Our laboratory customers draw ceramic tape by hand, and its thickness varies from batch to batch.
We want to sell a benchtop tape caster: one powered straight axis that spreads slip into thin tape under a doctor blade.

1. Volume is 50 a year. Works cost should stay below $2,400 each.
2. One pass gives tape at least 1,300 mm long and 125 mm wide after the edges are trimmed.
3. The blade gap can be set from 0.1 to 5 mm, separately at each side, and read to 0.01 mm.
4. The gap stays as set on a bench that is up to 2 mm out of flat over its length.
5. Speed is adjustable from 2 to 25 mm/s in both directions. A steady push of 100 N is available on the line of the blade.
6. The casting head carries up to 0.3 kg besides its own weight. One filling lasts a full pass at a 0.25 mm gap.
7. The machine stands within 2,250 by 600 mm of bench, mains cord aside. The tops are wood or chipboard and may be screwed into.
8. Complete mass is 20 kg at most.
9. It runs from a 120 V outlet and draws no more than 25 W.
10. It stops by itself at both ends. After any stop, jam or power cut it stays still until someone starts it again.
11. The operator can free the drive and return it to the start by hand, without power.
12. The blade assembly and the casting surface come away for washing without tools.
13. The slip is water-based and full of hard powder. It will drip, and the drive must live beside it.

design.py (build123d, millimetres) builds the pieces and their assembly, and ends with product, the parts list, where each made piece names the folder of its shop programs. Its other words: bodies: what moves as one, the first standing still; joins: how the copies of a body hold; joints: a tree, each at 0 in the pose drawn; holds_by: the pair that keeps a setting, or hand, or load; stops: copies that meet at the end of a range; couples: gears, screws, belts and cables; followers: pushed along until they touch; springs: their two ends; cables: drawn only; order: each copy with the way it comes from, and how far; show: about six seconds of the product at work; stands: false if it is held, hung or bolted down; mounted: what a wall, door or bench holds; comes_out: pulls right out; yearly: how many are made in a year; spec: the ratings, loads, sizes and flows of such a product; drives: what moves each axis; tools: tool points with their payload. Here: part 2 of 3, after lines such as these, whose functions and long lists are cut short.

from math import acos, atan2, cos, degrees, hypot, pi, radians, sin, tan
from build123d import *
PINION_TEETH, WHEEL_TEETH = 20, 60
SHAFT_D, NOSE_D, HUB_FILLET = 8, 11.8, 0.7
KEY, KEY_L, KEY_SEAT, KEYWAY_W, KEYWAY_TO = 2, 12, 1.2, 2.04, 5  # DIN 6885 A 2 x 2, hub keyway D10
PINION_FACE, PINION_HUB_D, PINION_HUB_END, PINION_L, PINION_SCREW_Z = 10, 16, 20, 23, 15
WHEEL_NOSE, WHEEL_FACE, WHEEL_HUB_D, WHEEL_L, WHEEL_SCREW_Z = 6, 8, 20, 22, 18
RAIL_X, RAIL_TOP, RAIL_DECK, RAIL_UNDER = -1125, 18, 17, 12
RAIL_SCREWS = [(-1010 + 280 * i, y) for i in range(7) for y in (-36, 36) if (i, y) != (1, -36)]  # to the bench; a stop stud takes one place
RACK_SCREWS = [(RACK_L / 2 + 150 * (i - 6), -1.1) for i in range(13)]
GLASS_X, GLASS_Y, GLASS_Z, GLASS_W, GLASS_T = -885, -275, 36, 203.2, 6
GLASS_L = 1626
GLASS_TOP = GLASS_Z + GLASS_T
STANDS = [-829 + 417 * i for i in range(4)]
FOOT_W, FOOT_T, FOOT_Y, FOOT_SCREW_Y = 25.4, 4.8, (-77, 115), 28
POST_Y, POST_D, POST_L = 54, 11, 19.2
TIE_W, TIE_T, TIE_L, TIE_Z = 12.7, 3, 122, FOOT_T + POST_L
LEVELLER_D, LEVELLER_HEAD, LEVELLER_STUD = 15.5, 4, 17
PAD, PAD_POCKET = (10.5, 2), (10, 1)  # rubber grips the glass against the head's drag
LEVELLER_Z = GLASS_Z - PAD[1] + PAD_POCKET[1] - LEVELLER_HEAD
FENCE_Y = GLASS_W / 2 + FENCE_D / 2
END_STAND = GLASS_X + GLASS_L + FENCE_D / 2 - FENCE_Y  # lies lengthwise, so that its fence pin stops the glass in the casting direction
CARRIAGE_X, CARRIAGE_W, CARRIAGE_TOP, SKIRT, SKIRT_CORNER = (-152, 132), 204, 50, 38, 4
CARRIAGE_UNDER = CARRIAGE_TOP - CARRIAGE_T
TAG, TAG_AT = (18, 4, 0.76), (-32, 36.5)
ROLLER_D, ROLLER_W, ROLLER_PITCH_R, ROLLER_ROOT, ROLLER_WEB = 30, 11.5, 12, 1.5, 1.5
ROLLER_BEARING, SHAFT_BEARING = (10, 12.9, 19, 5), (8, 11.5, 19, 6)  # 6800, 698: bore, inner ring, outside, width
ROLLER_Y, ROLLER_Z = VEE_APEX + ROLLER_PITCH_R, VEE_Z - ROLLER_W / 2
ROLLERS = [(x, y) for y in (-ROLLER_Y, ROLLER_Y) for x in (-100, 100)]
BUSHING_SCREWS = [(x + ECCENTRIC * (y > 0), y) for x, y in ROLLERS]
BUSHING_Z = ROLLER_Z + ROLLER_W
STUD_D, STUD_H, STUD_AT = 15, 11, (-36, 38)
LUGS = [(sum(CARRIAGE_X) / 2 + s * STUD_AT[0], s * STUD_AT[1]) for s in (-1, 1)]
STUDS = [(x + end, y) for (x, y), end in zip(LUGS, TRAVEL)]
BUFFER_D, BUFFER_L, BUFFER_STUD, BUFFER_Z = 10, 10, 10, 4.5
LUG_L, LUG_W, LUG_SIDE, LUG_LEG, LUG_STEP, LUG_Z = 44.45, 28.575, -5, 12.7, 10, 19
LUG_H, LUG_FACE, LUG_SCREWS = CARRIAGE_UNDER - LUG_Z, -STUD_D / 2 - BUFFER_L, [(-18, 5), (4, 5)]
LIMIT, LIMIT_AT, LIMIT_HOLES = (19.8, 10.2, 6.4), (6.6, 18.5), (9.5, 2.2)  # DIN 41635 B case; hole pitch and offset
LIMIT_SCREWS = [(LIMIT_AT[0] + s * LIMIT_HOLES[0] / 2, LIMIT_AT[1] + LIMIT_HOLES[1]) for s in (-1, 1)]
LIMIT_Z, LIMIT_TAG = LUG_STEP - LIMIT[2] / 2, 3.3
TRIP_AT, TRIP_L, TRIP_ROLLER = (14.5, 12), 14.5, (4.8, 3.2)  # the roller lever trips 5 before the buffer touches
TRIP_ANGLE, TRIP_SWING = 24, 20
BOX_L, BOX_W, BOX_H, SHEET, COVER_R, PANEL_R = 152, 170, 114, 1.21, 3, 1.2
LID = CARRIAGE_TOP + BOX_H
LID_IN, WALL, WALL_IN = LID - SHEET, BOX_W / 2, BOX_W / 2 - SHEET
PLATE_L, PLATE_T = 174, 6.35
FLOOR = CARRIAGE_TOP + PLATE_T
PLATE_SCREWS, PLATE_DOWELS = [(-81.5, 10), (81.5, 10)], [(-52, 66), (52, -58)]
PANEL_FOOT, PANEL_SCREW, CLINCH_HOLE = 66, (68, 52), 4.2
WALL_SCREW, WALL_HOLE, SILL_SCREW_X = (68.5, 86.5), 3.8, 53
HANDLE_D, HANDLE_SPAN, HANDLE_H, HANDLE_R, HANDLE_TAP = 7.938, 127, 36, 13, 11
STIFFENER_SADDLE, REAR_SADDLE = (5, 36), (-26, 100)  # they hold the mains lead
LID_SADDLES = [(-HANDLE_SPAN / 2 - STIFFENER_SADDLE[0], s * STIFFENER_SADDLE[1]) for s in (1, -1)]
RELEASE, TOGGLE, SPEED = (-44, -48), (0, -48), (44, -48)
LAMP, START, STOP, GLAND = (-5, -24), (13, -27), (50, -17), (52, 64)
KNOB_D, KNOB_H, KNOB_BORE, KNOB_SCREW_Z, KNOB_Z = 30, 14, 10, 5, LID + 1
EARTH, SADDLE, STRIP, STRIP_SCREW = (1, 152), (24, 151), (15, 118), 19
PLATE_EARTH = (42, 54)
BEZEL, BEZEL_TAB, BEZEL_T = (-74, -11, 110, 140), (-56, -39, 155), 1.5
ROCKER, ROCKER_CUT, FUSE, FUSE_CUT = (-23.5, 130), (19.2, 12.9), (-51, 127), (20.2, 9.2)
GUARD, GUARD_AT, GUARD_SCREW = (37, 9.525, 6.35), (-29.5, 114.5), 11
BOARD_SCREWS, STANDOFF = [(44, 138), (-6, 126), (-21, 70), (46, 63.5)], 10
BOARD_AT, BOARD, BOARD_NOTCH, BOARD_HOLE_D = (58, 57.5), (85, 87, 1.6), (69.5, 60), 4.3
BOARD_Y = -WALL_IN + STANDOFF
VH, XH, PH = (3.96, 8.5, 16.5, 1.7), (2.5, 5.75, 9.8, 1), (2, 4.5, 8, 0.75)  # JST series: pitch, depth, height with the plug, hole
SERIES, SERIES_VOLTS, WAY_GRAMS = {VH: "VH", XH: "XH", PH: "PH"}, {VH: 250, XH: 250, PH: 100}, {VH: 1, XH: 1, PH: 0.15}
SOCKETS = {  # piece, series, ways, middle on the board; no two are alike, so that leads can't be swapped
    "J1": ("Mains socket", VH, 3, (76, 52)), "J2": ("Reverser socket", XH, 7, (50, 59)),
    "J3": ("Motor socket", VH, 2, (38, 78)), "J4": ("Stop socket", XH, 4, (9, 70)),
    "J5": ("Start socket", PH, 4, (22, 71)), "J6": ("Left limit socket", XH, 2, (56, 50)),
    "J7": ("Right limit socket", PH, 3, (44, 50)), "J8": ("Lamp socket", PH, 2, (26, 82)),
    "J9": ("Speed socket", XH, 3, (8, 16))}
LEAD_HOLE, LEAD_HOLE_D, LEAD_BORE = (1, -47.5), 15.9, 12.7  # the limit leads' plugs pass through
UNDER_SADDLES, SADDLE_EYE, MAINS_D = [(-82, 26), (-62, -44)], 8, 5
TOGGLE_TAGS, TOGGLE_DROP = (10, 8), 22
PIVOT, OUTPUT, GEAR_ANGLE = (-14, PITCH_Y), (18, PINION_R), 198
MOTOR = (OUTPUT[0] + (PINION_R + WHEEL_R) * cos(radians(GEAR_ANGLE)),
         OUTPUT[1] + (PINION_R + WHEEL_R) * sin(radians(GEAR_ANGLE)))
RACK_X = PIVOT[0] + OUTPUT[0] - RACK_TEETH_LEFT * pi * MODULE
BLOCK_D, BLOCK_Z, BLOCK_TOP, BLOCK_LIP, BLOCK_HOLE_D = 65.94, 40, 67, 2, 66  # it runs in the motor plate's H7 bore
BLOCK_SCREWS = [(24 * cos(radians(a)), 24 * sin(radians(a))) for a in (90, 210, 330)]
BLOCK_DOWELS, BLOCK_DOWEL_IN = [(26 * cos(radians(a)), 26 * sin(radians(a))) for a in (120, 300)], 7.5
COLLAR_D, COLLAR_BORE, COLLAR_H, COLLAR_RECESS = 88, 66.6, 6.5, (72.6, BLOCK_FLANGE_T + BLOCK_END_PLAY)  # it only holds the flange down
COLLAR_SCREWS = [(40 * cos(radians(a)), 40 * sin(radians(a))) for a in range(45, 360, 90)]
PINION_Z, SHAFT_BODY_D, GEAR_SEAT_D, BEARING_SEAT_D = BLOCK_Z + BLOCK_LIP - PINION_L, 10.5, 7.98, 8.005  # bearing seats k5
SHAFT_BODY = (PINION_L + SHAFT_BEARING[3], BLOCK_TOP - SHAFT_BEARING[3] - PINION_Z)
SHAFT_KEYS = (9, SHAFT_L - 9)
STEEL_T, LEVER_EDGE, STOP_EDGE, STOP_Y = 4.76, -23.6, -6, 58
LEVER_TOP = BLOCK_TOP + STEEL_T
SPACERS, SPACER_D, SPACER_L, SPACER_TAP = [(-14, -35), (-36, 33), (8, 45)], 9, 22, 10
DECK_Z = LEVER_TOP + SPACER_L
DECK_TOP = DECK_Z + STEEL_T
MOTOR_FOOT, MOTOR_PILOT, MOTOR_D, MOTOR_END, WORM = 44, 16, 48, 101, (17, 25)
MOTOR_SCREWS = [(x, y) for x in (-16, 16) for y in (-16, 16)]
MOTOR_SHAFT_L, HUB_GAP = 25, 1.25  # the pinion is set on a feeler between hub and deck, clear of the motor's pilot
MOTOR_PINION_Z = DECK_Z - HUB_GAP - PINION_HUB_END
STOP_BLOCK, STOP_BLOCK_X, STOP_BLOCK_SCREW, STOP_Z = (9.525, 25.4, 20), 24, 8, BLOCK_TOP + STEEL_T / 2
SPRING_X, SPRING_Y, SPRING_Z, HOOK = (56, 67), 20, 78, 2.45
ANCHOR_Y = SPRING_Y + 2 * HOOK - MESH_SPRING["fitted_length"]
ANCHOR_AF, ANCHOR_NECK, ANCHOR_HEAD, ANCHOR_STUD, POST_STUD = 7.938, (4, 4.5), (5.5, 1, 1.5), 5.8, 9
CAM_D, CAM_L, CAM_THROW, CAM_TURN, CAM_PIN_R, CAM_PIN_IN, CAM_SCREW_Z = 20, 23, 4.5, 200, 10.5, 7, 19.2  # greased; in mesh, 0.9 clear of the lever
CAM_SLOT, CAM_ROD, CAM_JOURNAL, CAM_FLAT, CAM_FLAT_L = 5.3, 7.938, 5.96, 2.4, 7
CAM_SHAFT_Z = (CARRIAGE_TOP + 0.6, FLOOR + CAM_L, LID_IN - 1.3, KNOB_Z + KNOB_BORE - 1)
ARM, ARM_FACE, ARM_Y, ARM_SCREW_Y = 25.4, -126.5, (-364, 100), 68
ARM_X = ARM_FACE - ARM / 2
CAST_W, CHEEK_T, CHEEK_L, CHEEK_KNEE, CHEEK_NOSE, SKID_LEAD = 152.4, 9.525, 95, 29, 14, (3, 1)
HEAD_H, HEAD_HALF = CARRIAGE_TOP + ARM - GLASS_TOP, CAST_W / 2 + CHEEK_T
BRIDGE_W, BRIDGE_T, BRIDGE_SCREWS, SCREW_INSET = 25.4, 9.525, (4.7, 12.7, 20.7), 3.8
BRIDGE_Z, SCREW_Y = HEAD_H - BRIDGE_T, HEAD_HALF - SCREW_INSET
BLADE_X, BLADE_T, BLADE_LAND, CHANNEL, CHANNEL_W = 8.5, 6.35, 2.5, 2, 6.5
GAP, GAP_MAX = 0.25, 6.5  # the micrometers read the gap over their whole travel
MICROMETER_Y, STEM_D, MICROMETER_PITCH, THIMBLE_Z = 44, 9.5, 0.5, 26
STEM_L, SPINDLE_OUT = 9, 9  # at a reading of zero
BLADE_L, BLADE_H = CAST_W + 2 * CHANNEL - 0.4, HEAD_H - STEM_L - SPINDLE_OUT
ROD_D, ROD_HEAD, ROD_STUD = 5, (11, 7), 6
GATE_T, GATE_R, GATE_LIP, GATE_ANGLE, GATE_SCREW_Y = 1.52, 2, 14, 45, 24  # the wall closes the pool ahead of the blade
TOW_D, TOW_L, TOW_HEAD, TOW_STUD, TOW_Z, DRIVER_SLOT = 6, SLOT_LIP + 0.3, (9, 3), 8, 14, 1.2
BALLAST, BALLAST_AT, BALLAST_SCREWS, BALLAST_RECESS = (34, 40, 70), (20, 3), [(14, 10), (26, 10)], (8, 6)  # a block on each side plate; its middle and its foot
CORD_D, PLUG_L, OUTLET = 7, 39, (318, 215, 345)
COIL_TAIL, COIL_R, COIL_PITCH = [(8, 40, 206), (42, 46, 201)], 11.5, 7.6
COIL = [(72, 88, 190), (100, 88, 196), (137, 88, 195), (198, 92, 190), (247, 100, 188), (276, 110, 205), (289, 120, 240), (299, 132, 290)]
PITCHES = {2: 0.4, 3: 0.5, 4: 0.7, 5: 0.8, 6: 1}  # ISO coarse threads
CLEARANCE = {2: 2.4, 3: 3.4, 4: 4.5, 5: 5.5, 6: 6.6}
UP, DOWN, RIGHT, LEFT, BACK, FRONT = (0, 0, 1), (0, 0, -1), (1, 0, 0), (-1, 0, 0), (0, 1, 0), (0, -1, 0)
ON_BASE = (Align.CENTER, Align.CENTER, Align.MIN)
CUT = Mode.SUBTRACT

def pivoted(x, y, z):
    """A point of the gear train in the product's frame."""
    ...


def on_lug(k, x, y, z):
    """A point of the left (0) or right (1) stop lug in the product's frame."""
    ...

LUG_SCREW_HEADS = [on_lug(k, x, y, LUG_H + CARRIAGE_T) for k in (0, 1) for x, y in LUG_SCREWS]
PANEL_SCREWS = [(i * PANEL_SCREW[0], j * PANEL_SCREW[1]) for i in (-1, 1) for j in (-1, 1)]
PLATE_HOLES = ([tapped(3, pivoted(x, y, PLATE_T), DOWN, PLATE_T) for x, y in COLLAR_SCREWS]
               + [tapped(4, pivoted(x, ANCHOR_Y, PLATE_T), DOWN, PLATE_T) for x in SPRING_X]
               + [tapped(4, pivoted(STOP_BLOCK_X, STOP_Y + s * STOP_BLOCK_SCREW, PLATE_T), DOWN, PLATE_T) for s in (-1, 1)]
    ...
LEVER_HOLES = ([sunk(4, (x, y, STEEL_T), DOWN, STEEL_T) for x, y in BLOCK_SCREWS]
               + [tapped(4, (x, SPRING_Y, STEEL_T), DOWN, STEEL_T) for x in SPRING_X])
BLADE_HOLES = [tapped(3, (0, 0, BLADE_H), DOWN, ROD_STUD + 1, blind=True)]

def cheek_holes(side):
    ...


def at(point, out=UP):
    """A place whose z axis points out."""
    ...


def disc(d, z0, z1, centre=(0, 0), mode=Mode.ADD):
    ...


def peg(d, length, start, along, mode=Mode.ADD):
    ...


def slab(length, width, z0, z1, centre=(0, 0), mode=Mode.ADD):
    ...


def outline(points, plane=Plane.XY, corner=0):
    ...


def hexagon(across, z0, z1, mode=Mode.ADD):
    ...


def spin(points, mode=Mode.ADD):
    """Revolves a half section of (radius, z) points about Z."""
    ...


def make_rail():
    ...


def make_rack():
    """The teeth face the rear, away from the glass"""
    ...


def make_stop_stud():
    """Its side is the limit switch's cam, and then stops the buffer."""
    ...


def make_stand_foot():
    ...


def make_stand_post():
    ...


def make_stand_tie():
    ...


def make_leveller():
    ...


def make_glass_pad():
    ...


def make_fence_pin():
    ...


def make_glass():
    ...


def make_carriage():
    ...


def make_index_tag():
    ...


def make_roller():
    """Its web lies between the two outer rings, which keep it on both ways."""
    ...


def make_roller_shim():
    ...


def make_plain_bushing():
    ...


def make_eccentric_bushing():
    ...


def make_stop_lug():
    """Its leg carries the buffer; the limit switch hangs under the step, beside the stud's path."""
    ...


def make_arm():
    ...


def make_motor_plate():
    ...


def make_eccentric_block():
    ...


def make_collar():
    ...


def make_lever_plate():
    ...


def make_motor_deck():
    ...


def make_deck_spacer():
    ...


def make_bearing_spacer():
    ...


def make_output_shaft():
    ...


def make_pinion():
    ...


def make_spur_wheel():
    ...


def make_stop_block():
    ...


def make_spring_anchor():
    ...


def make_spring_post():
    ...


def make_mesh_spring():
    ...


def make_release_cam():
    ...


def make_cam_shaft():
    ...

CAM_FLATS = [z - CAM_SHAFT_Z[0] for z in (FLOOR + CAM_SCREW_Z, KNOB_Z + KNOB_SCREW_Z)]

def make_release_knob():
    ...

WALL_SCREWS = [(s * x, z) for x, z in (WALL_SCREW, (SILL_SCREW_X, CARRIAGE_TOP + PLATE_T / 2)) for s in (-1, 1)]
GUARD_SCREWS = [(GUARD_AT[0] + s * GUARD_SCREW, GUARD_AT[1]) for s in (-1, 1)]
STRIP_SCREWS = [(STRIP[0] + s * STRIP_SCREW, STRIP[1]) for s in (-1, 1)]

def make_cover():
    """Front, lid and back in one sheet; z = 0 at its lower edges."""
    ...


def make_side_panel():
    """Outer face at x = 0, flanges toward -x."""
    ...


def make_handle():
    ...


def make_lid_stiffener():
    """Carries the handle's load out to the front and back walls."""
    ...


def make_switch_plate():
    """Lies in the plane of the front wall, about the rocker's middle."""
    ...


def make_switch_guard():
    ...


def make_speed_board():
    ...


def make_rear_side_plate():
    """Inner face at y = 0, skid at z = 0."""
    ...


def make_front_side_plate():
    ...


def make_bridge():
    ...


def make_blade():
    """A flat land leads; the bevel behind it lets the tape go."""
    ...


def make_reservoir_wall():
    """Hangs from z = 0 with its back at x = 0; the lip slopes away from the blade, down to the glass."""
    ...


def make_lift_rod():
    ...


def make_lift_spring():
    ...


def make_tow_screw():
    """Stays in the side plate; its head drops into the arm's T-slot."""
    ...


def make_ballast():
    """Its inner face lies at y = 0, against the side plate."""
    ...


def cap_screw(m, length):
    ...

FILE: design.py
def domed_screw(m, length, head, high):
    with BuildPart() as part:
        disc(head, 0, high)
        fillet(part.edges().sort_by(Axis.Z)[-1], 0.75 * high)
        disc(m, -length, 0)
        hexagon(0.6 * m, 0.4 * high, high, CUT)
    return part.part


def button_screw(m, length):
    return domed_screw(m, length, {3: 5.7, 4: 7.6, 5: 9.5, 6: 10.5}[m], 0.55 * m)  # ISO 7380


def pan_screw(m, length):
    return domed_screw(m, length, *{3: (5.6, 2.4), 4: (8, 3.1)}[m])  # ISO 7045


def flat_screw(m, length):
    with BuildPart() as part:  # ISO 10642
        spin([(0, -length), (m / 2, -length), (m / 2, -0.62 * m), (1.12 * m, 0), (0, 0)])
        hexagon(0.6 * m, -0.44 * m, 0, CUT)
    return part.part


def wood_screw(d, above):
    """Drawn down to the bench's top, without the thread that is sunk in the bench"""
    with BuildPart() as part:
        spin([(0, -above), (d / 2, -above), (d / 2, -d / 2), (d, 0), (0, 0)])
        for plane in (Plane.XZ, Plane.YZ):
            extrude(outline([(-0.55 * d, 0), (0.55 * d, 0), (0.15 * d, -d / 2), (-0.15 * d, -d / 2)], plane), d / 10, both=True, mode=CUT)
    return part.part


def hex_bolt(m, length, across, high):
    with BuildPart() as part:  # ISO 4017
        disc(m, -length, 0)
        hexagon(across, 0, high)
    return part.part


def set_screw(m, length):
    with BuildPart() as part:  # ISO 4026
        disc(m, -length, 0)
        chamfer(part.edges().sort_by(Axis.Z)[0], 0.12 * m)
        hexagon(m / 2, -m / 2, 0, CUT)
    return part.part


def nut(m, across, high):
    with BuildPart() as part:
        hexagon(across, 0, high)
        disc(m, 0, high, mode=CUT)
    return part.part


def ring(bore, outside, high):
    with BuildPart() as part:
        disc(outside, 0, high)
        disc(bore, 0, high, mode=CUT)
    return part.part


def flanged_bush(bore, shank, length, flange, thick, panel=None):
    with BuildPart() as part:
        disc(flange, 0, thick)
        disc(shank, -length, 0)
        if panel:  # a barb snaps out behind it
            spin([(0, -length), (shank / 2, -length), (shank / 2 + 0.45, -panel - 0.05), (0, -panel - 0.05)])
        disc(bore, -length, thick, mode=CUT)
    return part.part


def dowel(d, length):
    with BuildPart() as part:  # ISO 2338
        disc(d, 0, length)
        chamfer(part.edges().filter_by(GeomType.CIRCLE), d / 10)
    return part.part


def make_key():
    with BuildPart() as part:
        with BuildSketch(Plane.YZ):
            SlotOverall(KEY_L, KEY, rotation=90)
        extrude(amount=KEY)
    return part.part


# ======== Bought units
def make_buffer():
    with BuildPart() as part:
        disc(BUFFER_D, 0, BUFFER_L)
        fillet(part.edges().sort_by(Axis.Z)[-1], 1)
        disc(4, -BUFFER_STUD, 0)  # M4
    return part.part


def make_gearmotor():
    """Mounting face at z = 0, output toward -z"""
    y, z = WORM
    with BuildPart() as part:
        peg(MOTOR_D, MOTOR_END - 24, (24, y, z), RIGHT)
        fillet(part.edges().filter_by(GeomType.CIRCLE), 3)
        for x in (31, MOTOR_END - 18):  # seams of the end bells
            with Locations(at((x, y, z), RIGHT)):
                Torus(MOTOR_D / 2, 0.6, mode=CUT)
        peg(11, MOTOR_D + 6, (MOTOR_END - 10, y - MOTOR_D / 2 - 3, z), BACK)  # brush caps
        peg(20, 48, (-22, y, z), RIGHT)  # worm barrel
        disc(42, 0, 36)  # wheel housing
        disc(20, 36, 39)
        with BuildSketch():
            RectangleRounded(MOTOR_FOOT, MOTOR_FOOT, 6)
        extrude(amount=11)
        disc(MOTOR_PILOT, -2, 0)
        disc(10.1, -2, 30, mode=CUT)
        for centre in MOTOR_SCREWS:
            disc(4, 0, 9, centre, CUT)
    return part.part


def make_gearmotor_shaft():
    end = -MOTOR_SHAFT_L
    with BuildPart() as part:
        disc(GEAR_SEAT_D, end, end + PINION_L)
        chamfer(part.edges().sort_by(Axis.Z)[0], 0.4)
        disc(10, end + PINION_L, 29.9)
        with BuildSketch(Plane.YZ.offset(SHAFT_D / 2 - KEY_SEAT)):
            with Locations((0, end + SHAFT_KEYS[0])):
                SlotOverall(KEY_L, KEY, rotation=90)
        extrude(amount=KEY, mode=CUT)
    return part.part


def make_micrometer_sleeve():
    with BuildPart() as part:
        disc(STEM_D, -STEM_L, 0)
        disc(12, 0, 36)
        disc(13, 0, 4)
        disc(5, -STEM_L, 36, mode=CUT)
        zero = THIMBLE_Z - GAP
        slab(0.3, 0.4, zero - 4, zero + GAP_MAX, (0, -6), CUT)  # datum line, with whole and half millimetres to either side
        for k in range(round(GAP_MAX / MICROMETER_PITCH) + 1):
            z = zero + k * MICROMETER_PITCH
            slab(1.5, 0.6, z - 0.1, z + 0.1, (0.75 if k % 2 else -0.75, -6), CUT)
    return part.part


def make_micrometer_thimble():
    tip = GAP - STEM_L - SPINDLE_OUT
    with BuildPart() as part:
        spin([(0, tip), (2.5, tip), (2.5, 39), (6.1, 39), (6.1, THIMBLE_Z), (6.6, THIMBLE_Z), (7.5, 30), (7.5, 45), (6.5, 46.5),
              (3, 47), (3, 50), (4.75, 50.5), (4.75, 58.5), (4, 59.5), (0, 59.5)])
        with Locations((0, 0, THIMBLE_Z)), PolarLocations(7, 25):  # ticks
            Box(1, 0.25, 2.5, align=ON_BASE, mode=CUT)
    return part.part


def make_limit_switch():
    """In the frame of its stop lug."""
    (length, high, thick), (x, y) = LIMIT, LIMIT_AT
    with BuildPart() as part:
        slab(length, high, LUG_STEP - thick, LUG_STEP, LIMIT_AT)
        slab(3, 3, LUG_STEP - thick, LUG_STEP, TRIP_AT)  # fork of the lever
        slab(3, 3, LIMIT_Z - 1.9, LIMIT_Z + 1.9, TRIP_AT, CUT)
        disc(1.3, LUG_STEP - thick, LUG_STEP, TRIP_AT, CUT)
        with Locations((x, y + (high + LIMIT_TAG) / 2, LIMIT_Z)), GridLocations(8, 0, 3, 1):  # solder tags
            Box(0.5, LIMIT_TAG, 2)
        for centre in LIMIT_SCREWS:
            disc(CLEARANCE[2], LUG_STEP - thick, LUG_STEP, centre, CUT)
    return part.part


def make_limit_plunger():
    """The switch's roller lever; it trails, so that the stud meets it from the hinge's side."""
    with BuildPart() as part:
        with Locations(Location((*TRIP_AT, LIMIT_Z), (0, 0, TRIP_ANGLE))):
            Cylinder(0.6, LIMIT[2])
            Box(TRIP_L, 0.4, 3.6, align=(Align.MAX, Align.CENTER, Align.CENTER))
            with Locations((-TRIP_L, 0)):
                Cylinder(TRIP_ROLLER[0] / 2, TRIP_ROLLER[1])
    return part.part


def make_potentiometer():
    """Panel parts stand with the lid's top at z = 0."""
    with BuildPart() as part:
        disc(24, -SHEET - 12, -SHEET)
        disc(9.5, -SHEET, 4)  # 3/8-32 bush
        disc(6.4, -8, 4, mode=CUT)
        for x in (-5, 0, 5):
            slab(2.5, 0.6, -SHEET - 16, -SHEET - 12, (x, 0))
    return part.part


def make_potentiometer_shaft():
    with BuildPart() as part:
        disc(6.35, -7.95, 15)
        slab(2, 7, 6, 15, (3.4, 0), CUT)
    return part.part


def make_speed_knob():
    with BuildPart() as part:
        spin([(9, 0.6), (14.5, 0.6), (14.5, 3), (12.5, 5), (12, 17), (10.5, 18.5), (0, 18.5), (0, 15), (3.2, 15), (3.2, 4.5), (9, 4.5)])
        with Locations((0, 0, 5.5)), PolarLocations(14, 10, start_angle=18):  # flutes
            Cylinder(3, 14, align=ON_BASE, mode=CUT)
        peg(4, 13, (0, 0, 10), RIGHT, CUT)
    return part.part


def make_reversing_switch():
    with BuildPart() as part:
        slab(29, 24, 4 - SHEET - TOGGLE_DROP, -SHEET)
        disc(12, -SHEET, 7)
        spin([(0, 2), (3, 2), (4.6, 7), (0, 7)], CUT)
        with Locations((0, 0, 2)):
            Sphere(3.55, mode=CUT)
        with Locations((0, 0, -SHEET - TOGGLE_DROP)), GridLocations(*TOGGLE_TAGS, 3, 3):
            Box(0.8, 4, 4, align=ON_BASE)
    return part.part


def make_reversing_lever():
    with BuildPart() as part:
        Cone(1.7, 2.9, 18, align=ON_BASE)
        fillet(part.edges().sort_by(Axis.Z)[-1], 2)
        Sphere(3.5)
    return part.part


def make_push_button():
    """Its cap travels 1 mm, but is drawn as one with the body"""
    with BuildPart() as part:
        spin([(0, -16), (6, -16), (6, 0), (7.5, 0), (7, 1.5), (4.5, 1.5), (4.5, 2.6), (0, 3)])
        for x in (-2.5, 2.5):
            slab(0.6, 2.5, -19, -16, (x, 0))
    return part.part


def make_lamp():
    with BuildPart() as part:
        spin([(0, -16), (4, -16), (4, 0), (5, 0), (5, 1.5), (3, 2), (2, 4), (0, 4.5)])
    return part.part


def make_power_switch():
    """Its rocker tips, but is drawn as one with the body"""
    with BuildPart() as part:
        slab(21, 15, 0, 2)
        slab(19, 12.7, -11, 0)
        extrude(outline([(-8.3, 2), (8.3, 2), (8.3, 5.1), (-8.3, 3)], Plane.XZ), 5, both=True)
        for x in (-3.5, 3.5):
            slab(0.8, 4.8, -17.1, -11, (x, 0))
    return part.part


def make_fuse_drawer():
    with BuildPart() as part:
        slab(32, 11, 0, 3)
        chamfer(part.edges().group_by(Axis.Z)[-1], 0.8)
        slab(18, 3, 3, 4.5)
        slab(FUSE_CUT[0] - 0.2, FUSE_CUT[1] - 0.2, -18, 0)
        edge, behind = FUSE_CUT[0] / 2, -BEZEL_T - SHEET - 0.05
        extrude(outline([(-edge - 0.5, behind), (edge + 0.5, behind), (edge - 0.1, -9), (0.1 - edge, -9)], Plane.XZ), 2.5, both=True)  # barbs
        for x in (-6, 6):
            slab(0.8, 4.8, -22, -18, (x, 0))
    return part.part


def make_terminal_strip():
    """Foot on z = 0; the wires enter along y."""
    with BuildPart() as part:
        slab(2 * STRIP_SCREW + 8, 10, 0, 8)
        slab(30, 18, 0, 14)
        for x in (-10, 0, 10):
            disc(5, 11, 14, (x, 0), CUT)
        for s in (-1, 1):
            slab(1.5, 18, 8, 14, (5 * s, 0), CUT)
            disc(3, 0, 8, (s * STRIP_SCREW, 0), CUT)
    return part.part


def make_ring_terminal():
    with BuildPart() as part:
        disc(8, 0, 0.8)
        slab(8, 4, 0, 0.8, (5, 0))
        peg(4, 5, (6, 0, 2), RIGHT)
        disc(4.3, 0, 0.8, mode=CUT)
    return part.part


def make_cable_saddle():
    """Its eye is a cable tie, pulled tight round the finished lead and drawn as one with it"""
    with BuildPart() as part:
        slab(7, 10, 0, SADDLE_EYE - MAINS_D / 2)
        peg(MAINS_D + 2, 3, (-1.5, 0, SADDLE_EYE), RIGHT)
        peg(MAINS_D + 0.4, 7, (-3.5, 0, SADDLE_EYE), RIGHT, CUT)
        disc(3, 0, SADDLE_EYE - MAINS_D / 2 - 0.8, mode=CUT)  # M3 insert
    return part.part


def make_gland():
    with BuildPart() as part:
        spin([(0, -8), (8, -8), (8, 0), (7.6, 0), (7.6, 5.5), (10.6, 5.5), (10.6, 19), (7.6, 25), (0, 25)])
        hexagon(19, 0, 3.5)
        disc(CORD_D, -8, 25, mode=CUT)
    return part.part


def make_mains_plug():
    """NEMA 5-15P; its face lies at z = 0"""
    with BuildPart() as part:
        spin([(0, 0), (13, 0), (13, 14), (10, 28), (6, 30), (6, PLUG_L), (0, PLUG_L)])
        for x in (-6.35, 6.35):
            slab(1.5, 6.35, -16, 0, (x, 3))
        disc(4.75, -19, 0, (0, -8.9))
    return part.part


# ======== Assembly
def headed(x, y, z):
    """A point of the blade head in the product's frame."""
    return (ARM_FACE + x, GLASS_Y + y, GLASS_TOP + z)


def across_stands(half):
    """A pair of places on each stand, this far from its middle."""
    return [(x, GLASS_Y + s * half) for x in STANDS for s in (-1, 1)] + [(END_STAND + s * half, GLASS_Y) for s in (-1, 1)]


def board_socket(ref):
    """Header and plug as one block, without the pins that are soldered through the board"""
    _, (pitch, depth, high, _), ways, _ = SOCKETS[ref]
    with BuildPart() as part:
        slab(pitch * ways + 0.8, depth, 0, high)
        slab(pitch * (ways - 1), 1.2, 2, 0.7 * high, (0, depth / 2))  # the latch keys the plug
    return part.part


ON_BOARD = Location(Plane((BOARD_AT[0], BOARD_Y, BOARD_AT[1]), x_dir=LEFT, z_dir=BACK))
ON_LUGS = [Location((*LUGS[0], LUG_Z), (0, 0, 180)), Location((*LUGS[1], LUG_Z))]
ON_STANDS = [Location((x, GLASS_Y, 0)) for x in STANDS] + [Location((END_STAND, GLASS_Y, 0), (0, 0, -90))]
ON_OUTPUT = Location(pivoted(*OUTPUT, PINION_Z))
ON_MOTOR = Location(pivoted(*MOTOR, MOTOR_PINION_Z), (0, 0, 180 / PINION_TEETH))
POSTS = across_stands(POST_Y)
FOOT_SCREWS = across_stands(FOOT_SCREW_Y)
FENCES = [(x, GLASS_Y + FENCE_Y) for x in (STANDS[0], STANDS[-1])] + [(END_STAND + FENCE_Y, GLASS_Y)]
ROLLER_BEARINGS = [(x, y, ROLLER_Z + k * (ROLLER_BEARING[3] + ROLLER_WEB)) for x, y in ROLLERS for k in (0, 1)]
SHAFT_BEARINGS = [pivoted(*OUTPUT, z) for z in (BLOCK_Z + BLOCK_LIP, BLOCK_TOP - SHAFT_BEARING[3])]
MICROMETERS = [headed(BLADE_X, s * MICROMETER_Y, HEAD_H) for s in (-1, 1)]
KEY_X = SHAFT_D / 2 - KEY_SEAT

if __name__ == "__main__":
    def each(piece, points, out=UP):
        return [at(point, out) * piece for point in points]

    def level(points, z):
        return [(x, y, z) for x, y in points]

    def wall(points, y):
        return [(x, y, z) for x, z in points]

    def socket(ref):
        return ON_BOARD * Location((*SOCKETS[ref][3], BOARD[2])) * board_socket(ref)

    pinion, key, pinion_screw, panel = make_pinion(), make_key(), set_screw(4, 4), make_side_panel()
    lug, limit_switch, plunger = make_stop_lug(), make_limit_switch(), make_limit_plunger()
    stiffener, terminal, saddle = make_lid_stiffener(), make_ring_terminal(), make_cable_saddle()
    foot, tie, buffer = make_stand_foot(), make_stand_tie(), make_buffer()
    clinch_nut, cover_screw = flanged_bush(3, CLINCH_HOLE, 0.9, 6.3, 1.5), pan_screw(3, 8)
    ballast, ballast_screw = make_ballast(), cap_screw(4, 40)
    assembly = Compound(children=[
        Location((RAIL_X, 0, 0)) * make_rail(),  # Rail-1
        Location((RACK_X, 0, RAIL_DECK)) * make_rack(),  # Rack-1
        *each(cap_screw(4, 12), [(RACK_X + x, y, RAIL_UNDER) for x, y in RACK_SCREWS], DOWN),  # Rack screw
        *each(wood_screw(6, RAIL_DECK), level(RAIL_SCREWS, RAIL_DECK)),  # Rail screw
        *each(make_stop_stud(), level(STUDS, RAIL_DECK)),  # Stop stud
        *each(flat_screw(5, 16), level(STUDS, RAIL_DECK + STUD_H)),  # Stud screw
        *[place * foot for place in ON_STANDS],  # Stand foot
        *each(wood_screw(4, FOOT_T), level(FOOT_SCREWS, FOOT_T)),  # Foot screw
        *each(make_stand_post(), level(POSTS, FOOT_T)),  # Stand post
        *each(flat_screw(5, 12), level(POSTS, 0), DOWN),  # Post screw
        *each(make_fence_pin(), level(FENCES, FOOT_T)),  # Fence pin
        *each(flat_screw(5, 16), level(FENCES, 0), DOWN),  # Fence screw
        *[place * Location((0, 0, TIE_Z)) * tie for place in ON_STANDS],  # Stand tie
        *each(nut(5, 8, 2.5), level(POSTS, TIE_Z + TIE_T)),  # Leveller nut
        *each(make_leveller(), level(POSTS, LEVELLER_Z)),  # Leveller
        *each(make_glass_pad(), level(POSTS, GLASS_Z - PAD[1])),  # Glass pad
        Location((GLASS_X, GLASS_Y, GLASS_Z)) * make_glass(),  # Glass-1

        Location((0, 0, CARRIAGE_TOP)) * make_carriage(),  # Carriage-1
        at((TAG_AT[0], -CARRIAGE_W / 2, TAG_AT[1]), FRONT) * make_index_tag(),  # Index tag-1
        *each(make_plain_bushing(), level(ROLLERS[:2], BUSHING_Z)),  # Plain bushing
        *each(make_eccentric_bushing(), level(ROLLERS[2:], BUSHING_Z)),  # Eccentric bushing
        *each(flat_screw(5, 12), level(BUSHING_SCREWS, CARRIAGE_TOP)),  # Bushing screw
        *each(make_roller(), level(ROLLERS, ROLLER_Z)),  # Roller
        *each(ring(*ROLLER_BEARING[:2], ROLLER_BEARING[3]), ROLLER_BEARINGS),  # Roller bearing inner
        *each(ring(ROLLER_BEARING[1] + 0.4, *ROLLER_BEARING[2:]), ROLLER_BEARINGS),  # Roller bearing outer
        *each(make_roller_shim(), level(ROLLERS, ROLLER_Z + ROLLER_BEARING[3])),  # Roller shim
        *each(ring(6.4, 12, 1.6), level(ROLLERS, ROLLER_Z), DOWN),  # Roller washer
        *each(button_screw(6, 12), level(ROLLERS, ROLLER_Z - 1.6), DOWN),  # Roller screw
        *[place * lug for place in ON_LUGS],  # Stop lug
        *each(flat_screw(4, 12), LUG_SCREW_HEADS),  # Lug screw
        *[place * at((LUG_FACE, 0, BUFFER_Z), RIGHT) * buffer for place in ON_LUGS],  # Buffer
        *[place * limit_switch for place in ON_LUGS],  # Limit switch
        *[place * plunger for place in ON_LUGS],  # Limit plunger
        *each(cap_screw(2, 10), [on_lug(k, x, y, LUG_STEP - LIMIT[2]) for k in (0, 1) for x, y in LIMIT_SCREWS], DOWN),  # Limit screw
        *[Location((*point, CARRIAGE_UNDER), (180, 0, turn)) * saddle for point, turn in zip(UNDER_SADDLES, (90, 0))],  # Cable saddle
        *each(flat_screw(3, 8), level(UNDER_SADDLES, CARRIAGE_TOP)),  # Saddle screw
        Location((ARM_X, 0, CARRIAGE_TOP)) * make_arm(),  # Arm-1
        *each(cap_screw(6, 16), [(ARM_X, s * ARM_SCREW_Y, CARRIAGE_UNDER) for s in (-1, 1)], DOWN),  # Arm screw

        Location((0, 0, CARRIAGE_TOP)) * make_motor_plate(),  # Motor plate-1
        *each(dowel(4, 10), level(PLATE_DOWELS, CARRIAGE_UNDER)),  # Plate dowel
        *each(button_screw(4, 12), level(PLATE_SCREWS, FLOOR)),  # Plate screw
        Location((*LEAD_HOLE, FLOOR)) * flanged_bush(LEAD_BORE, LEAD_HOLE_D - 0.2, 12, LEAD_HOLE_D + 2, 1.5, PLATE_T),  # Lead grommet-1
        Location(pivoted(0, 0, BLOCK_Z)) * make_eccentric_block(),  # Eccentric block-1
        *each(dowel(4, 12), [pivoted(x, y, BLOCK_TOP - BLOCK_DOWEL_IN) for x, y in BLOCK_DOWELS]),  # Block dowel
        Location(pivoted(0, 0, FLOOR)) * make_collar(),  # Collar-1
        *each(ring(3.2, 7, 0.5), [pivoted(x, y, FLOOR + COLLAR_H) for x, y in COLLAR_SCREWS]),  # Collar washer
        *each(button_screw(3, 12), [pivoted(x, y, FLOOR + COLLAR_H + 0.5) for x, y in COLLAR_SCREWS]),  # Collar screw
        *each(ring(*SHAFT_BEARING[:2], SHAFT_BEARING[3]), SHAFT_BEARINGS),  # Shaft bearing inner
        *each(ring(SHAFT_BEARING[1] + 0.5, *SHAFT_BEARING[2:]), SHAFT_BEARINGS),  # Shaft bearing outer
        ON_OUTPUT * Location((0, 0, SHAFT_BODY[0])) * make_bearing_spacer(),  # Bearing spacer-1
        ON_OUTPUT * make_output_shaft(),  # Output shaft-1
        *[ON_OUTPUT * Location((KEY_X, 0, z)) * key for z in SHAFT_KEYS],  # Key
        ON_MOTOR * Location((KEY_X, 0, DECK_TOP - MOTOR_SHAFT_L + SHAFT_KEYS[0] - MOTOR_PINION_Z)) * key,  # Key-3
        *[place * pinion for place in (ON_OUTPUT, ON_MOTOR)],  # Pinion
        *[place * at((0, GEAR_SEAT_D / 2 + 4, PINION_SCREW_Z), BACK) * pinion_screw for place in (ON_OUTPUT, ON_MOTOR)],  # Pinion set screw
        Location(pivoted(*OUTPUT, BLOCK_TOP)) * make_spur_wheel(),  # Spur wheel-1

        at(pivoted(OUTPUT[0], OUTPUT[1] - GEAR_SEAT_D / 2 - 6, BLOCK_TOP + WHEEL_SCREW_Z), FRONT) * set_screw(4, 6),  # Wheel set screw-1
        Location(pivoted(0, 0, BLOCK_TOP)) * make_lever_plate(),  # Lever plate-1
        *each(flat_screw(4, 12), [pivoted(x, y, LEVER_TOP) for x, y in BLOCK_SCREWS]),  # Lever screw
        *each(make_deck_spacer(), [pivoted(x, y, LEVER_TOP) for x, y in SPACERS]),  # Deck spacer
        Location(pivoted(0, 0, DECK_Z)) * make_motor_deck(),  # Motor deck-1
        *each(pan_screw(4, 10), [pivoted(x, y, BLOCK_TOP) for x, y in SPACERS], DOWN),  # Spacer screw
        *each(pan_screw(4, 10), [pivoted(x, y, DECK_TOP) for x, y in SPACERS]),  # Deck screw
        Location(pivoted(*MOTOR, DECK_TOP)) * make_gearmotor(),  # Gearmotor-1
        ON_MOTOR * Location((0, 0, DECK_TOP - MOTOR_PINION_Z)) * make_gearmotor_shaft(),  # Gearmotor shaft-1
        *each(cap_screw(4, 12), [pivoted(MOTOR[0] + x, MOTOR[1] + y, DECK_Z) for x, y in MOTOR_SCREWS], DOWN),  # Motor screw
        Location(pivoted(STOP_BLOCK_X, STOP_Y, FLOOR)) * make_stop_block(),  # Stop block-1
        *each(cap_screw(4, 25), [pivoted(STOP_BLOCK_X, STOP_Y + s * STOP_BLOCK_SCREW, FLOOR + STOP_BLOCK[2]) for s in (-1, 1)]),  # Stop block screw
        at(pivoted(STOP_EDGE + 40, STOP_Y, STOP_Z), RIGHT) * hex_bolt(4, 40, 7, 2.8),  # Stop screw-1
        at(pivoted(STOP_BLOCK_X + STOP_BLOCK[0] / 2, STOP_Y, STOP_Z), RIGHT) * nut(4, 7, 3.2),  # Stop nut-1
        *each(make_spring_anchor(), [pivoted(x, ANCHOR_Y, FLOOR) for x in SPRING_X]),  # Spring anchor
        *each(make_spring_post(), [pivoted(x, SPRING_Y, LEVER_TOP) for x in SPRING_X]),  # Spring post
        *each(nut(4, 7, 3.2), [pivoted(x, SPRING_Y, BLOCK_TOP) for x in SPRING_X], DOWN),  # Spring post nut
        *each(make_mesh_spring(), [pivoted(x, ANCHOR_Y - HOOK, SPRING_Z) for x in SPRING_X], BACK),  # Mesh spring
        Location((*RELEASE, CAM_SHAFT_Z[0])) * make_cam_shaft(),  # Cam shaft-1
        Location((*RELEASE, FLOOR)) * make_release_cam(),  # Release cam-1
        Location((RELEASE[0] - CAM_PIN_R, RELEASE[1], FLOOR + CAM_PIN_IN - 12)) * dowel(5, 12),  # Cam pin-1
        *each(set_screw(4, 12), [(RELEASE[0] - CAM_FLAT - 12, RELEASE[1], CAM_SHAFT_Z[0] + z) for z in CAM_FLATS], LEFT),  # Release set screw
        Location((*RELEASE, KNOB_Z)) * make_release_knob(),  # Release knob-1

        *[Location((s * BOX_L / 2, 0, FLOOR), (0, 0, 90 - 90 * s)) * panel for s in (-1, 1)],  # Side panel
        *each(cap_screw(4, 12), level(PANEL_SCREWS, FLOOR + SHEET)),  # Panel screw
        *[at((i * WALL_SCREW[0], j * (WALL_IN - SHEET), WALL_SCREW[1]), (0, -j, 0)) * clinch_nut for i in (-1, 1) for j in (-1, 1)],  # Clinch nut
        Location((0, 0, CARRIAGE_TOP)) * make_cover(),  # Cover-1
        *[at((x, s * WALL, z), (0, s, 0)) * cover_screw for s in (-1, 1) for x, z in WALL_SCREWS],  # Cover screw
        Location((0, 0, LID)) * make_handle(),  # Handle-1
        *[Location((s * HANDLE_SPAN / 2, 0, LID_IN - PLATE_T), (0, 0, 90 - 90 * s)) * stiffener for s in (-1, 1)],  # Lid stiffener
        *each(button_screw(5, 16), [(s * HANDLE_SPAN / 2, 0, LID_IN - PLATE_T) for s in (-1, 1)], DOWN),  # Handle screw
        at((*RELEASE, LID_IN), DOWN) * flanged_bush(6.1, 8, 2, 12, 1, SHEET),  # Lid bush-1
        Location((*SPEED, LID)) * make_potentiometer(),  # Potentiometer-1
        Location((*SPEED, LID)) * make_potentiometer_shaft(),  # Potentiometer shaft-1
        Location((*SPEED, LID)) * nut(9.5, 12.7, 2.4),  # Potentiometer nut-1
        Location((*SPEED, LID)) * make_speed_knob(),  # Speed knob-1
        at((SPEED[0] + 10.4, SPEED[1], LID + 10), RIGHT) * set_screw(4, 8),  # Knob set screw-1
        Location((*TOGGLE, LID)) * make_reversing_switch(),  # Reversing switch-1
        Location((*TOGGLE, LID + 2)) * make_reversing_lever(),  # Reversing lever-1
        Location((*TOGGLE, LID)) * nut(12, 14, 2.4),  # Panel nut-1
        *each(nut(12, 14, 2.4), level([START, STOP], LID_IN), DOWN),  # Panel nut
        Location((*START, LID)) * make_push_button(),  # Start button-1
        Location((*STOP, LID)) * make_push_button(),  # Stop button-1
        Location((*LAMP, LID)) * make_lamp(),  # Lamp-1
        at((*LAMP, LID_IN), DOWN) * nut(8, 13, 4),  # Lamp nut-1
        Location((*GLAND, LID)) * make_gland(),  # Gland-1
        at((*GLAND, LID_IN), DOWN) * nut(16, 20, 5),  # Gland nut-1
        at((ROCKER[0], -WALL, ROCKER[1]), FRONT) * make_switch_plate(),  # Switch plate-1
        at((ROCKER[0], -WALL - BEZEL_T, ROCKER[1]), FRONT) * make_power_switch(),  # Power switch-1
        at((FUSE[0], -WALL - BEZEL_T, FUSE[1]), FRONT) * make_fuse_drawer(),  # Fuse drawer-1
        Location((GUARD_AT[0], -WALL - BEZEL_T, GUARD_AT[1])) * make_switch_guard(),  # Switch guard-1
        *each(pan_screw(3, 8), wall(GUARD_SCREWS, -WALL_IN), BACK),  # Guard screw
        at((STRIP[0], WALL_IN, STRIP[1]), FRONT) * make_terminal_strip(),  # Terminal strip-1
        *each(pan_screw(3, 8), wall(STRIP_SCREWS, WALL), BACK),  # Strip screw
        at((EARTH[0], -WALL, EARTH[1]), FRONT) * pan_screw(4, 8),  # Earth stud-1
        at((EARTH[0], -WALL_IN, EARTH[1]), BACK) * terminal,  # Earth terminal-1
        Location((*PLATE_EARTH, FLOOR), (0, 0, 90)) * terminal,  # Earth terminal-2
        Location((*PLATE_EARTH, FLOOR + 0.8)) * pan_screw(4, 6),  # Earth screw-1
        at((EARTH[0], 0.8 - WALL_IN, EARTH[1]), BACK) * nut(4, 7, 3.2),  # Earth nut-1
        at((SADDLE[0], -WALL_IN, SADDLE[1]), BACK) * saddle,  # Cable saddle-3
        at((REAR_SADDLE[0], WALL_IN, REAR_SADDLE[1]), FRONT) * saddle,  # Cable saddle-4
        *[Location((*point, LID_IN - PLATE_T), (180, 0, 90)) * saddle for point in LID_SADDLES],  # Cable saddle
        *each(flat_screw(3, 10), level(LID_SADDLES, LID_IN)),  # Lid saddle screw
        at((REAR_SADDLE[0], WALL, REAR_SADDLE[1]), BACK) * button_screw(3, 5),  # Rear saddle screw-1
        at((SADDLE[0], -WALL, SADDLE[1]), FRONT) * button_screw(3, 5),  # Front saddle screw-1
        *each(nut(4, 7, STANDOFF), wall(BOARD_SCREWS, -WALL_IN), BACK),  # Standoff
        *each(pan_screw(4, 6), wall(BOARD_SCREWS, -WALL), FRONT),  # Standoff screw
        ON_BOARD * make_speed_board(),  # Speed board-1
        *each(pan_screw(4, 6), wall(BOARD_SCREWS, BOARD_Y + BOARD[2]), BACK),  # Board screw
        socket("J1"),  # Mains socket-1
        socket("J2"),  # Reverser socket-1
        socket("J3"),  # Motor socket-1
        socket("J4"),  # Stop socket-1
        socket("J5"),  # Start socket-1
        socket("J6"),  # Left limit socket-1
        socket("J7"),  # Right limit socket-1
        socket("J8"),  # Lamp socket-1
        socket("J9"),  # Speed socket-1
        at(OUTLET, FRONT) * make_mains_plug(),  # Mains plug-1

        Location(headed(0, -CAST_W / 2, 0)) * make_front_side_plate(),  # Front side plate-1
        Location(headed(0, CAST_W / 2, 0)) * make_rear_side_plate(),  # Rear side plate-1
        Location(headed(0, 0, BRIDGE_Z)) * make_bridge(),  # Bridge-1
        *each(button_screw(3, 14), [headed(x, s * SCREW_Y, HEAD_H) for s in (-1, 1) for x in BRIDGE_SCREWS]),  # Bridge screw
        *each(make_micrometer_sleeve(), MICROMETERS),  # Micrometer sleeve
        *each(make_micrometer_thimble(), MICROMETERS),  # Micrometer thimble
        *each(set_screw(4, 12), [headed(BLADE_X + STEM_D / 2 + 12, s * MICROMETER_Y, HEAD_H - BRIDGE_T / 2) for s in (-1, 1)], RIGHT),  # Stem set screw
        Location(headed(BRIDGE_W, 0, HEAD_H)) * make_reservoir_wall(),  # Reservoir wall-1
        *each(button_screw(4, 8), [headed(BRIDGE_W + GATE_T, s * GATE_SCREW_Y, HEAD_H - BRIDGE_T / 2) for s in (-1, 1)], RIGHT),  # Wall screw
        Location(headed(BLADE_X, 0, GAP)) * make_blade(),  # Blade-1
        Location(headed(BLADE_X, 0, GAP + BLADE_H)) * make_lift_rod(),  # Lift rod-1
        Location(headed(BLADE_X, 0, HEAD_H)) * make_lift_spring(),  # Lift spring-1
        *each(make_tow_screw(), [headed(0, s * SCREW_Y, TOW_Z) for s in (-1, 1)], LEFT),  # Tow screw
        *[Location(headed(BALLAST_AT[0], s * HEAD_HALF, BALLAST_AT[1]), (0, 0, 90 - 90 * s)) * ballast for s in (-1, 1)],  # Ballast
        *[at(headed(x, s * (HEAD_HALF + BALLAST[1] - BALLAST_RECESS[1]), z), (0, s, 0)) * ballast_screw for s in (-1, 1) for x, z in BALLAST_SCREWS],  # Ballast screw
    ])


# ======== Product
def made(name, material, finish, *threads):
    return {name: {"folder": name.lower().replace(" ", "_"), "material": material, "finish": finish, **({"threads": threads} if threads else {})}}


def unit(name, finish, grams, *threads, **more):
    return {"bought": name, "finish": finish, "grams": grams, **({"threads": threads} if threads else {}), **more}


def thread(male, d, start, end, pitch=None):
    return {"male": male, "d": d, "pitch": pitch or PITCHES[d], "from": start, "to": end}


def axial(male, d, z0, z1, pitch=None):
    return thread(male, d, (0, 0, z0), (0, 0, z1), pitch)


def taps(holes):
    return [thread(False, h["d"], h["at"], tuple(Vector(h["at"]) + Vector(h["along"]) * h["depth"])) for h in holes if "tap" in h]


def copies(name, last, first=1):
    return [f"{name}-{k}" for k in range(first, last + 1)]


def put(names, way=UP, travel=40):
    return {"put": [names] if isinstance(names, str) else names, "from": way, "travel": travel}


def group(name, first, *steps):
    return {"group": name, "steps": [{"put": [first]}, *steps]}


def lead(d, colour, *points):
    """A lead that rides on the carriage; a point may come with its direction."""
    return {"d": d, "finish": f"{colour} rubber", "through": [["carriage", *p] if len(p) == 2 else ["carriage", p] for p in points]}


def wires(colours, apart, *points, gather=False):
    """Single wires side by side; gathered ones close up to the plug's pitch after their terminals."""
    def moved(point, shift):
        return (moved(point[0], shift), point[1]) if len(point) == 2 else tuple(Vector(point) + shift)

    steps = [Vector((2.5, 0, 0) if gather and n else apart) for n in range(len(points))]
    return [lead(1.5, colour, *[moved(p, step * (k - (len(colours) - 1) / 2)) for p, step in zip(points, steps)]) for k, colour in enumerate(colours)]


def plug(ref, aside=0):
    """Where a lead enters its plug on the board."""
    _, series, _, (x, y) = SOCKETS[ref]
    return (BOARD_AT[0] - x + aside, BOARD_Y + BOARD[2] + series[2], BOARD_AT[1] + y), FRONT


LIMIT_TAGS = [on_lug(k, LIMIT_AT[0], LIMIT_AT[1] + LIMIT[1] / 2 + LIMIT_TAG, LIMIT_Z) for k in (0, 1)]
SHEATH = [*[((REAR_SADDLE[0] + x, WALL_IN - SADDLE_EYE, REAR_SADDLE[1]), LEFT) for x in (18, -5)], ((-60, 72, 124), UP),
          *[((x, y + s * 6, LID_IN - PLATE_T - SADDLE_EYE), FRONT) for (x, y), s in zip(LID_SADDLES, (1, -1))]]


def core(side):
    """One core's way through the sheath of the mains lead."""
    return [((x, y, z + side), way) for (x, y, z), way in SHEATH]


def tag(column, row, way=DOWN):
    """Where a lead meets a tag of the reversing switch; each row is a pole, with its common in column 0."""
    return (TOGGLE[0] + column * TOGGLE_TAGS[0], TOGGLE[1] + row * TOGGLE_TAGS[1], LID_IN - TOGGLE_DROP), way


def toggle_lead(colour, column, row, pin):
    return lead(1.5, colour, tag(column, row), plug("J2", XH[0] * (4 - pin)))


def coil_points():
    """The retractile cord winds about its hanging line, six points to a turn."""
    line = Edge.make_spline([Vector(p) for p in COIL])
    count = 6 * round(line.length / COIL_PITCH)
    for k in range(count + 1):
        along = line.tangent_at(k / count)
        across = along.cross(Vector(BACK)).normalized()
        yield tuple(line.position_at(k / count) + (across * sin(k * pi / 3) + along.cross(across) * cos(k * pi / 3)) * COIL_R)


def stand_steps(k):
    fence = {1: 1, len(STANDS): 2, len(ON_STANDS): 3}.get(k)
    pair = (2 * k, 2 * k - 1)
    return [group(f"stand {k}", f"Stand foot-{k}", put(copies("Stand post", *pair)), put(copies("Post screw", *pair), DOWN),
                  *([put(f"Fence pin-{fence}"), put(f"Fence screw-{fence}", DOWN)] if fence else [])),
            put(f"@stand {k}"), put(copies("Foot screw", *pair)), put(f"Stand tie-{k}"),
            *[step for n in pair for step in (group(f"leveller {n}", f"Leveller-{n}", put(f"Leveller nut-{n}", DOWN), put(f"Glass pad-{n}")), put(f"@leveller {n}"))]]


def roller_steps(k, post):
    lower, upper = ([f"Roller bearing inner-{n}", f"Roller bearing outer-{n}"] for n in (2 * k - 1, 2 * k))
    return [group(f"roller {k}", f"Roller-{k}", put(lower, DOWN), put(f"Roller shim-{k}"), put(upper), put(post),
                  put(f"Roller washer-{k}", DOWN), put(f"Roller screw-{k}", DOWN)),
            put(f"@roller {k}", DOWN, 50), put(f"Bushing screw-{k}")]


def lug_steps(k, facing):
    return [group(f"lug {k}", f"Stop lug-{k}", put(f"Buffer-{k}", facing, 50), put([f"Limit switch-{k}", f"Limit plunger-{k}"], DOWN),
                  put(copies("Limit screw", 2 * k, 2 * k - 1), DOWN)),
            put(f"@lug {k}", DOWN), put(copies("Lug screw", 2 * k, 2 * k - 1))]


AL, FREE_STEEL, STAINLESS, ACETAL = "aluminium 6061-T6", "free-cutting steel 11SMnPb30", "stainless steel 303", "acetal (POM)"
BLACK = "#23263a paint"
GEARMOTOR = "DC worm gear motor 24 V 15 W, 3600 rpm, 50:1, 1 N m at 72 rpm"
MICROMETER = "micrometer head 0-6.5 mm, vernier 0.002, 9.5 stem"
POTENTIOMETER, REVERSER = "potentiometer 5k 2 W, 6.35 shaft", "toggle switch 3PDT centre-off 250 V 6 A"
MICROSWITCH = "subminiature limit switch 250 V 3 A, roller lever"
BUSHINGS = copies("Plain bushing", 2) + copies("Eccentric bushing", 2)
BENCH_SCREWS = copies("Rail screw", len(RAIL_SCREWS)) + copies("Foot screw", len(FOOT_SCREWS))
SOCKET_COPIES = [f"{name}-1" for name, *_ in SOCKETS.values()]
STANDARD = {
    "Rack screw": "ISO4762 M4x12", "Stud screw": "ISO10642 M5x16", "Post screw": "ISO10642 M5x12",
    "Fence screw": "ISO10642 M5x16", "Leveller nut": "ISO4035 M5", "Bushing screw": "ISO10642 M5x12",
    "Roller bearing inner": "BEARING 6800", "Roller bearing outer": "BEARING 6800", "Roller washer": "ISO7089 M6",
    "Roller screw": "ISO7380 M6x12", "Lug screw": "ISO10642 M4x12", "Limit screw": "ISO4762 M2x10", "Arm screw": "ISO4762 M6x16",
    "Plate dowel": "ISO2338 4x10", "Plate screw": "ISO7380 M4x12", "Collar screw": "ISO7380 M3x12", "Collar washer": "ISO7089 M3",
    "Spring post nut": "ISO4032 M4", "Earth screw": "ISO7045 M4x6", "Block dowel": "ISO2338 4x12", "Spacer screw": "ISO7045 M4x10",
    "Shaft bearing inner": "BEARING 698", "Shaft bearing outer": "BEARING 698", "Pinion set screw": "ISO4026 M4x4",
    "Wheel set screw": "ISO4026 M4x6", "Lever screw": "ISO10642 M4x12", "Deck screw": "ISO7045 M4x10", "Motor screw": "ISO4762 M4x12",
    "Stop block screw": "ISO4762 M4x25", "Stop screw": "ISO4017 M4x40", "Stop nut": "ISO4032 M4", "Cam pin": "ISO2338 5x12",
    "Release set screw": "ISO4026 M4x12", "Panel screw": "ISO4762 M4x12", "Clinch nut": "CLINCH M3", "Cover screw": "ISO7045 M3x8",
    "Handle screw": "ISO7380 M5x16", "Knob set screw": "ISO4026 M4x8", "Gland": "GLAND M16", "Power switch": "SWITCH rocker",
    "Guard screw": "ISO7045 M3x8", "Strip screw": "ISO7045 M3x8", "Earth stud": "ISO7045 M4x8", "Earth nut": "ISO4032 M4",
    "Standoff screw": "ISO7045 M4x6", "Board screw": "ISO7045 M4x6", "Bridge screw": "ISO7380 M3x14",
    "Lid saddle screw": "ISO10642 M3x10", "Rear saddle screw": "ISO7380 M3x5",
    "Saddle screw": "ISO10642 M3x8", "Front saddle screw": "ISO7380 M3x5", "Stem set screw": "ISO4026 M4x12", "Wall screw": "ISO7380 M4x8",
    "Ballast screw": "ISO4762 M4x40"}
FINISHES = {"Bushing screw": "blackened steel", "Lug screw": "blackened steel", "Plate screw": "blackened steel",
            "Bridge screw": "blackened steel", "Stud screw": "stainless steel", "Wall screw": "stainless steel",
            "Ballast screw": "stainless steel", "Power switch": "white plastic", "Gland": "chrome"}

product = {
    "name": "Benchtop tape caster with a single-axis rail carriage",
    "yearly": 50,
    "pieces": {
        **made("Rail", "aluminium 6063-T6", "aluminium"),
        **made("Rack", "steel C45", "blackened steel"),
        **made("Stop stud", AL, "aluminium"),
        **made("Stand foot", AL, "aluminium"),
        **made("Stand post", AL, "aluminium", axial(False, 5, 0, POST_L)),
        **made("Stand tie", AL, "aluminium"),
        **made("Leveller", ACETAL, "white plastic", axial(True, 5, -1.5, -LEVELLER_STUD)),
        **made("Glass pad", "rubber NBR", "white rubber"),
        **made("Fence pin", ACETAL, "white plastic"),
        **made("Carriage", "aluminium 5052-H32", BLACK),
        **made("Index tag", "stainless steel 304", "stainless steel"),
        **made("Plain bushing", FREE_STEEL, "zinc steel"),
        **made("Eccentric bushing", FREE_STEEL, "zinc steel"),
        **made("Roller", ACETAL, "white plastic"),
        **made("Roller shim", STAINLESS, "stainless steel"),
        **made("Stop lug", AL, "aluminium"),
        **made("Arm", AL, "aluminium"),
        **made("Motor plate", AL, "aluminium", *taps(PLATE_HOLES)),
        **made("Eccentric block", AL, "aluminium"),
        **made("Collar", AL, "aluminium"),
        **made("Bearing spacer", AL, "aluminium"),
        **made("Output shaft", "alloy steel 42CrMo4", "steel"),
        **made("Pinion", "case-hardening steel 16MnCr5", "blackened steel"),
        **made("Spur wheel", "phosphor bronze", "bronze"),
        **made("Lever plate", "mild steel S235", "zinc steel", *taps(LEVER_HOLES)),
        **made("Deck spacer", AL, "aluminium"),
        **made("Motor deck", "mild steel S235", "zinc steel"),
        **made("Stop block", AL, "aluminium"),
        **made("Spring anchor", STAINLESS, "stainless steel", axial(True, 4, -1.5, -ANCHOR_STUD)),
        **made("Spring post", STAINLESS, "stainless steel", axial(True, 4, -1.5, -POST_STUD)),
        **made("Mesh spring", "spring steel", "steel"),
        **made("Cam shaft", STAINLESS, "stainless steel"),
        **made("Release cam", "brass C360", "brass"),
        **made("Release knob", AL, "aluminium"),
        **made("Side panel", "steel DC01", BLACK),
        **made("Cover", "steel DC01", BLACK),
        **made("Handle", "mild steel S235", "chrome"),
        **made("Lid stiffener", AL, "aluminium"),
        **made("Switch plate", "acrylic", "clear"),
        **made("Switch guard", AL, "aluminium"),
        **made("Speed board", "FR4", "green plastic"),
        **made("Front side plate", AL, "aluminium", *taps(cheek_holes(-1))),
        **made("Rear side plate", AL, "aluminium", *taps(cheek_holes(1))),
        **made("Bridge", AL, "aluminium"),
        **made("Reservoir wall", "stainless steel 304", "stainless steel"),
        **made("Blade", "stainless steel 420", "stainless steel", *taps(BLADE_HOLES)),
        **made("Lift rod", STAINLESS, "stainless steel", axial(True, 3, -1.5, -ROD_STUD)),
        **made("Lift spring", "stainless steel 304", "stainless steel"),
        **made("Tow screw", STAINLESS, "stainless steel", axial(True, 4, -1.5, -TOW_STUD)),
        **made("Ballast", STAINLESS, "stainless steel"),
        **{name: {"bought": size, **({"finish": FINISHES[name]} if name in FINISHES else {})} for name, size in STANDARD.items()},
        **{name: unit(f"JST {SERIES[series]} {ways}-way header with keyed plug {SERIES_VOLTS[series]} V, {ref}", "white plastic", ways * WAY_GRAMS[series])
           for ref, (name, series, ways, _) in SOCKETS.items()},
        "Glass": unit(f"float glass {GLASS_L} x 203 x 6, ground edges", "clear", 4950, material="glass"),
        "Buffer": unit("rubber buffer 10 x 10 with M4 x 10 stud", "black rubber", 2.5, axial(True, 4, 0, -BUFFER_STUD)),
        "Rail screw": unit("countersunk chipboard screw 6 x 35, into the bench", "zinc steel", 4.5),  # the mass above the bench
        "Foot screw": unit("countersunk chipboard screw 4 x 20, into the bench", "zinc steel", 0.7),  # likewise
        "Key": unit("parallel key DIN 6885 A 2x2x12", "steel", 0.4, material="steel C45"),
        "Gearmotor": unit(GEARMOTOR, "dark grey paint", 850, *[thread(False, 4, (x, y, 0), (x, y, 9)) for x, y in MOTOR_SCREWS]),
        "Gearmotor shaft": unit(GEARMOTOR, "steel", 29),
        "Micrometer sleeve": unit(MICROMETER, "chrome", 25, axial(False, 5, 10, 36, MICROMETER_PITCH)),
        "Micrometer thimble": unit(MICROMETER, "stainless steel", 30, axial(True, 5, 10, 39, MICROMETER_PITCH)),
        "Limit switch": unit(MICROSWITCH, "black plastic", 2),
        "Limit plunger": unit(MICROSWITCH, "red plastic", 0.1),
        "Potentiometer": unit(POTENTIOMETER, "zinc steel", 22, axial(True, 9.5, -SHEET, 4, 0.794)),
        "Potentiometer shaft": unit(POTENTIOMETER, "black plastic", 2),
        "Potentiometer nut": unit("panel nut 3/8-32", "chrome", 1, axial(False, 9.5, 0, 2.4, 0.794)),
        "Speed knob": unit("fluted phenolic knob 29 mm, 6.35 bore", "black plastic", 11, thread(False, 4, (3.2, 0, 10), (12, 0, 10))),
        "Reversing switch": unit(REVERSER, "zinc steel", 26, axial(True, 12, -SHEET, 7, 0.75)),
        "Reversing lever": unit(REVERSER, "chrome", 3),
        "Panel nut": unit("panel nut M12 x 0.75", "chrome", 1, axial(False, 12, 0, 2.4, 0.75)),
        "Start button": unit("flush push button 12 mm, normally open, 250 V 2 A", "chrome", 8, axial(True, 12, 0, -12, 0.75)),
        "Stop button": unit("flush stop button 12 mm, latching, normally closed, 250 V 2 A", "#c98a80 plastic", 8, axial(True, 12, 0, -12, 0.75)),
        "Lamp": unit("LED indicator 8 mm with its resistor, 24 V 10 mA", "chrome", 2, axial(True, 8, 0, -10, 0.75)),
        "Lamp nut": unit("panel nut M8 x 0.75", "chrome", 3, axial(False, 8, 0, 4, 0.75)),
        "Fuse drawer": unit("snap-in fuse drawer with 5 x 20 fuse 250 V 1 A slow", "white plastic", 6, material="PA6"),
        "Terminal strip": unit("terminal strip 3-way 300 V 10 A", "white plastic", 14,
                               *[thread(False, 3, (s * STRIP_SCREW, 0, 0), (s * STRIP_SCREW, 0, 8)) for s in (-1, 1)]),
        "Earth terminal": unit("toothed ring terminal M4", "brass", 1, material="brass C260"),
        "Gland nut": unit("gland lock nut M16 x 1.5", "chrome", 6, axial(False, 16, 0, 5, 1.5)),
        "Standoff": unit("brass hexagon standoff M4 x 10, tapped through", "brass", 2.7, axial(False, 4, 0, STANDOFF), material="brass C360"),
        "Lid bush": unit("nylon snap-in bearing bush 6 x 8 x 3", "black plastic", 0.2, material="PA6"),
        "Lead grommet": unit("nylon snap bushing for a 15.9 hole in 6.35 plate", "black plastic", 1, material="PA6"),
        "Cable saddle": unit("nylon cable-tie saddle with M3 insert and tie", "grey plastic", 0.6, axial(False, 3, 0, 4.5), material="PA6"),
        "Mains plug": unit("moulded NEMA 5-15 plug of the coiled cord, 125 V", "black rubber", 25),  # in the wall outlet
    },
    "bodies": {
        "frame": ["Rail-1"],
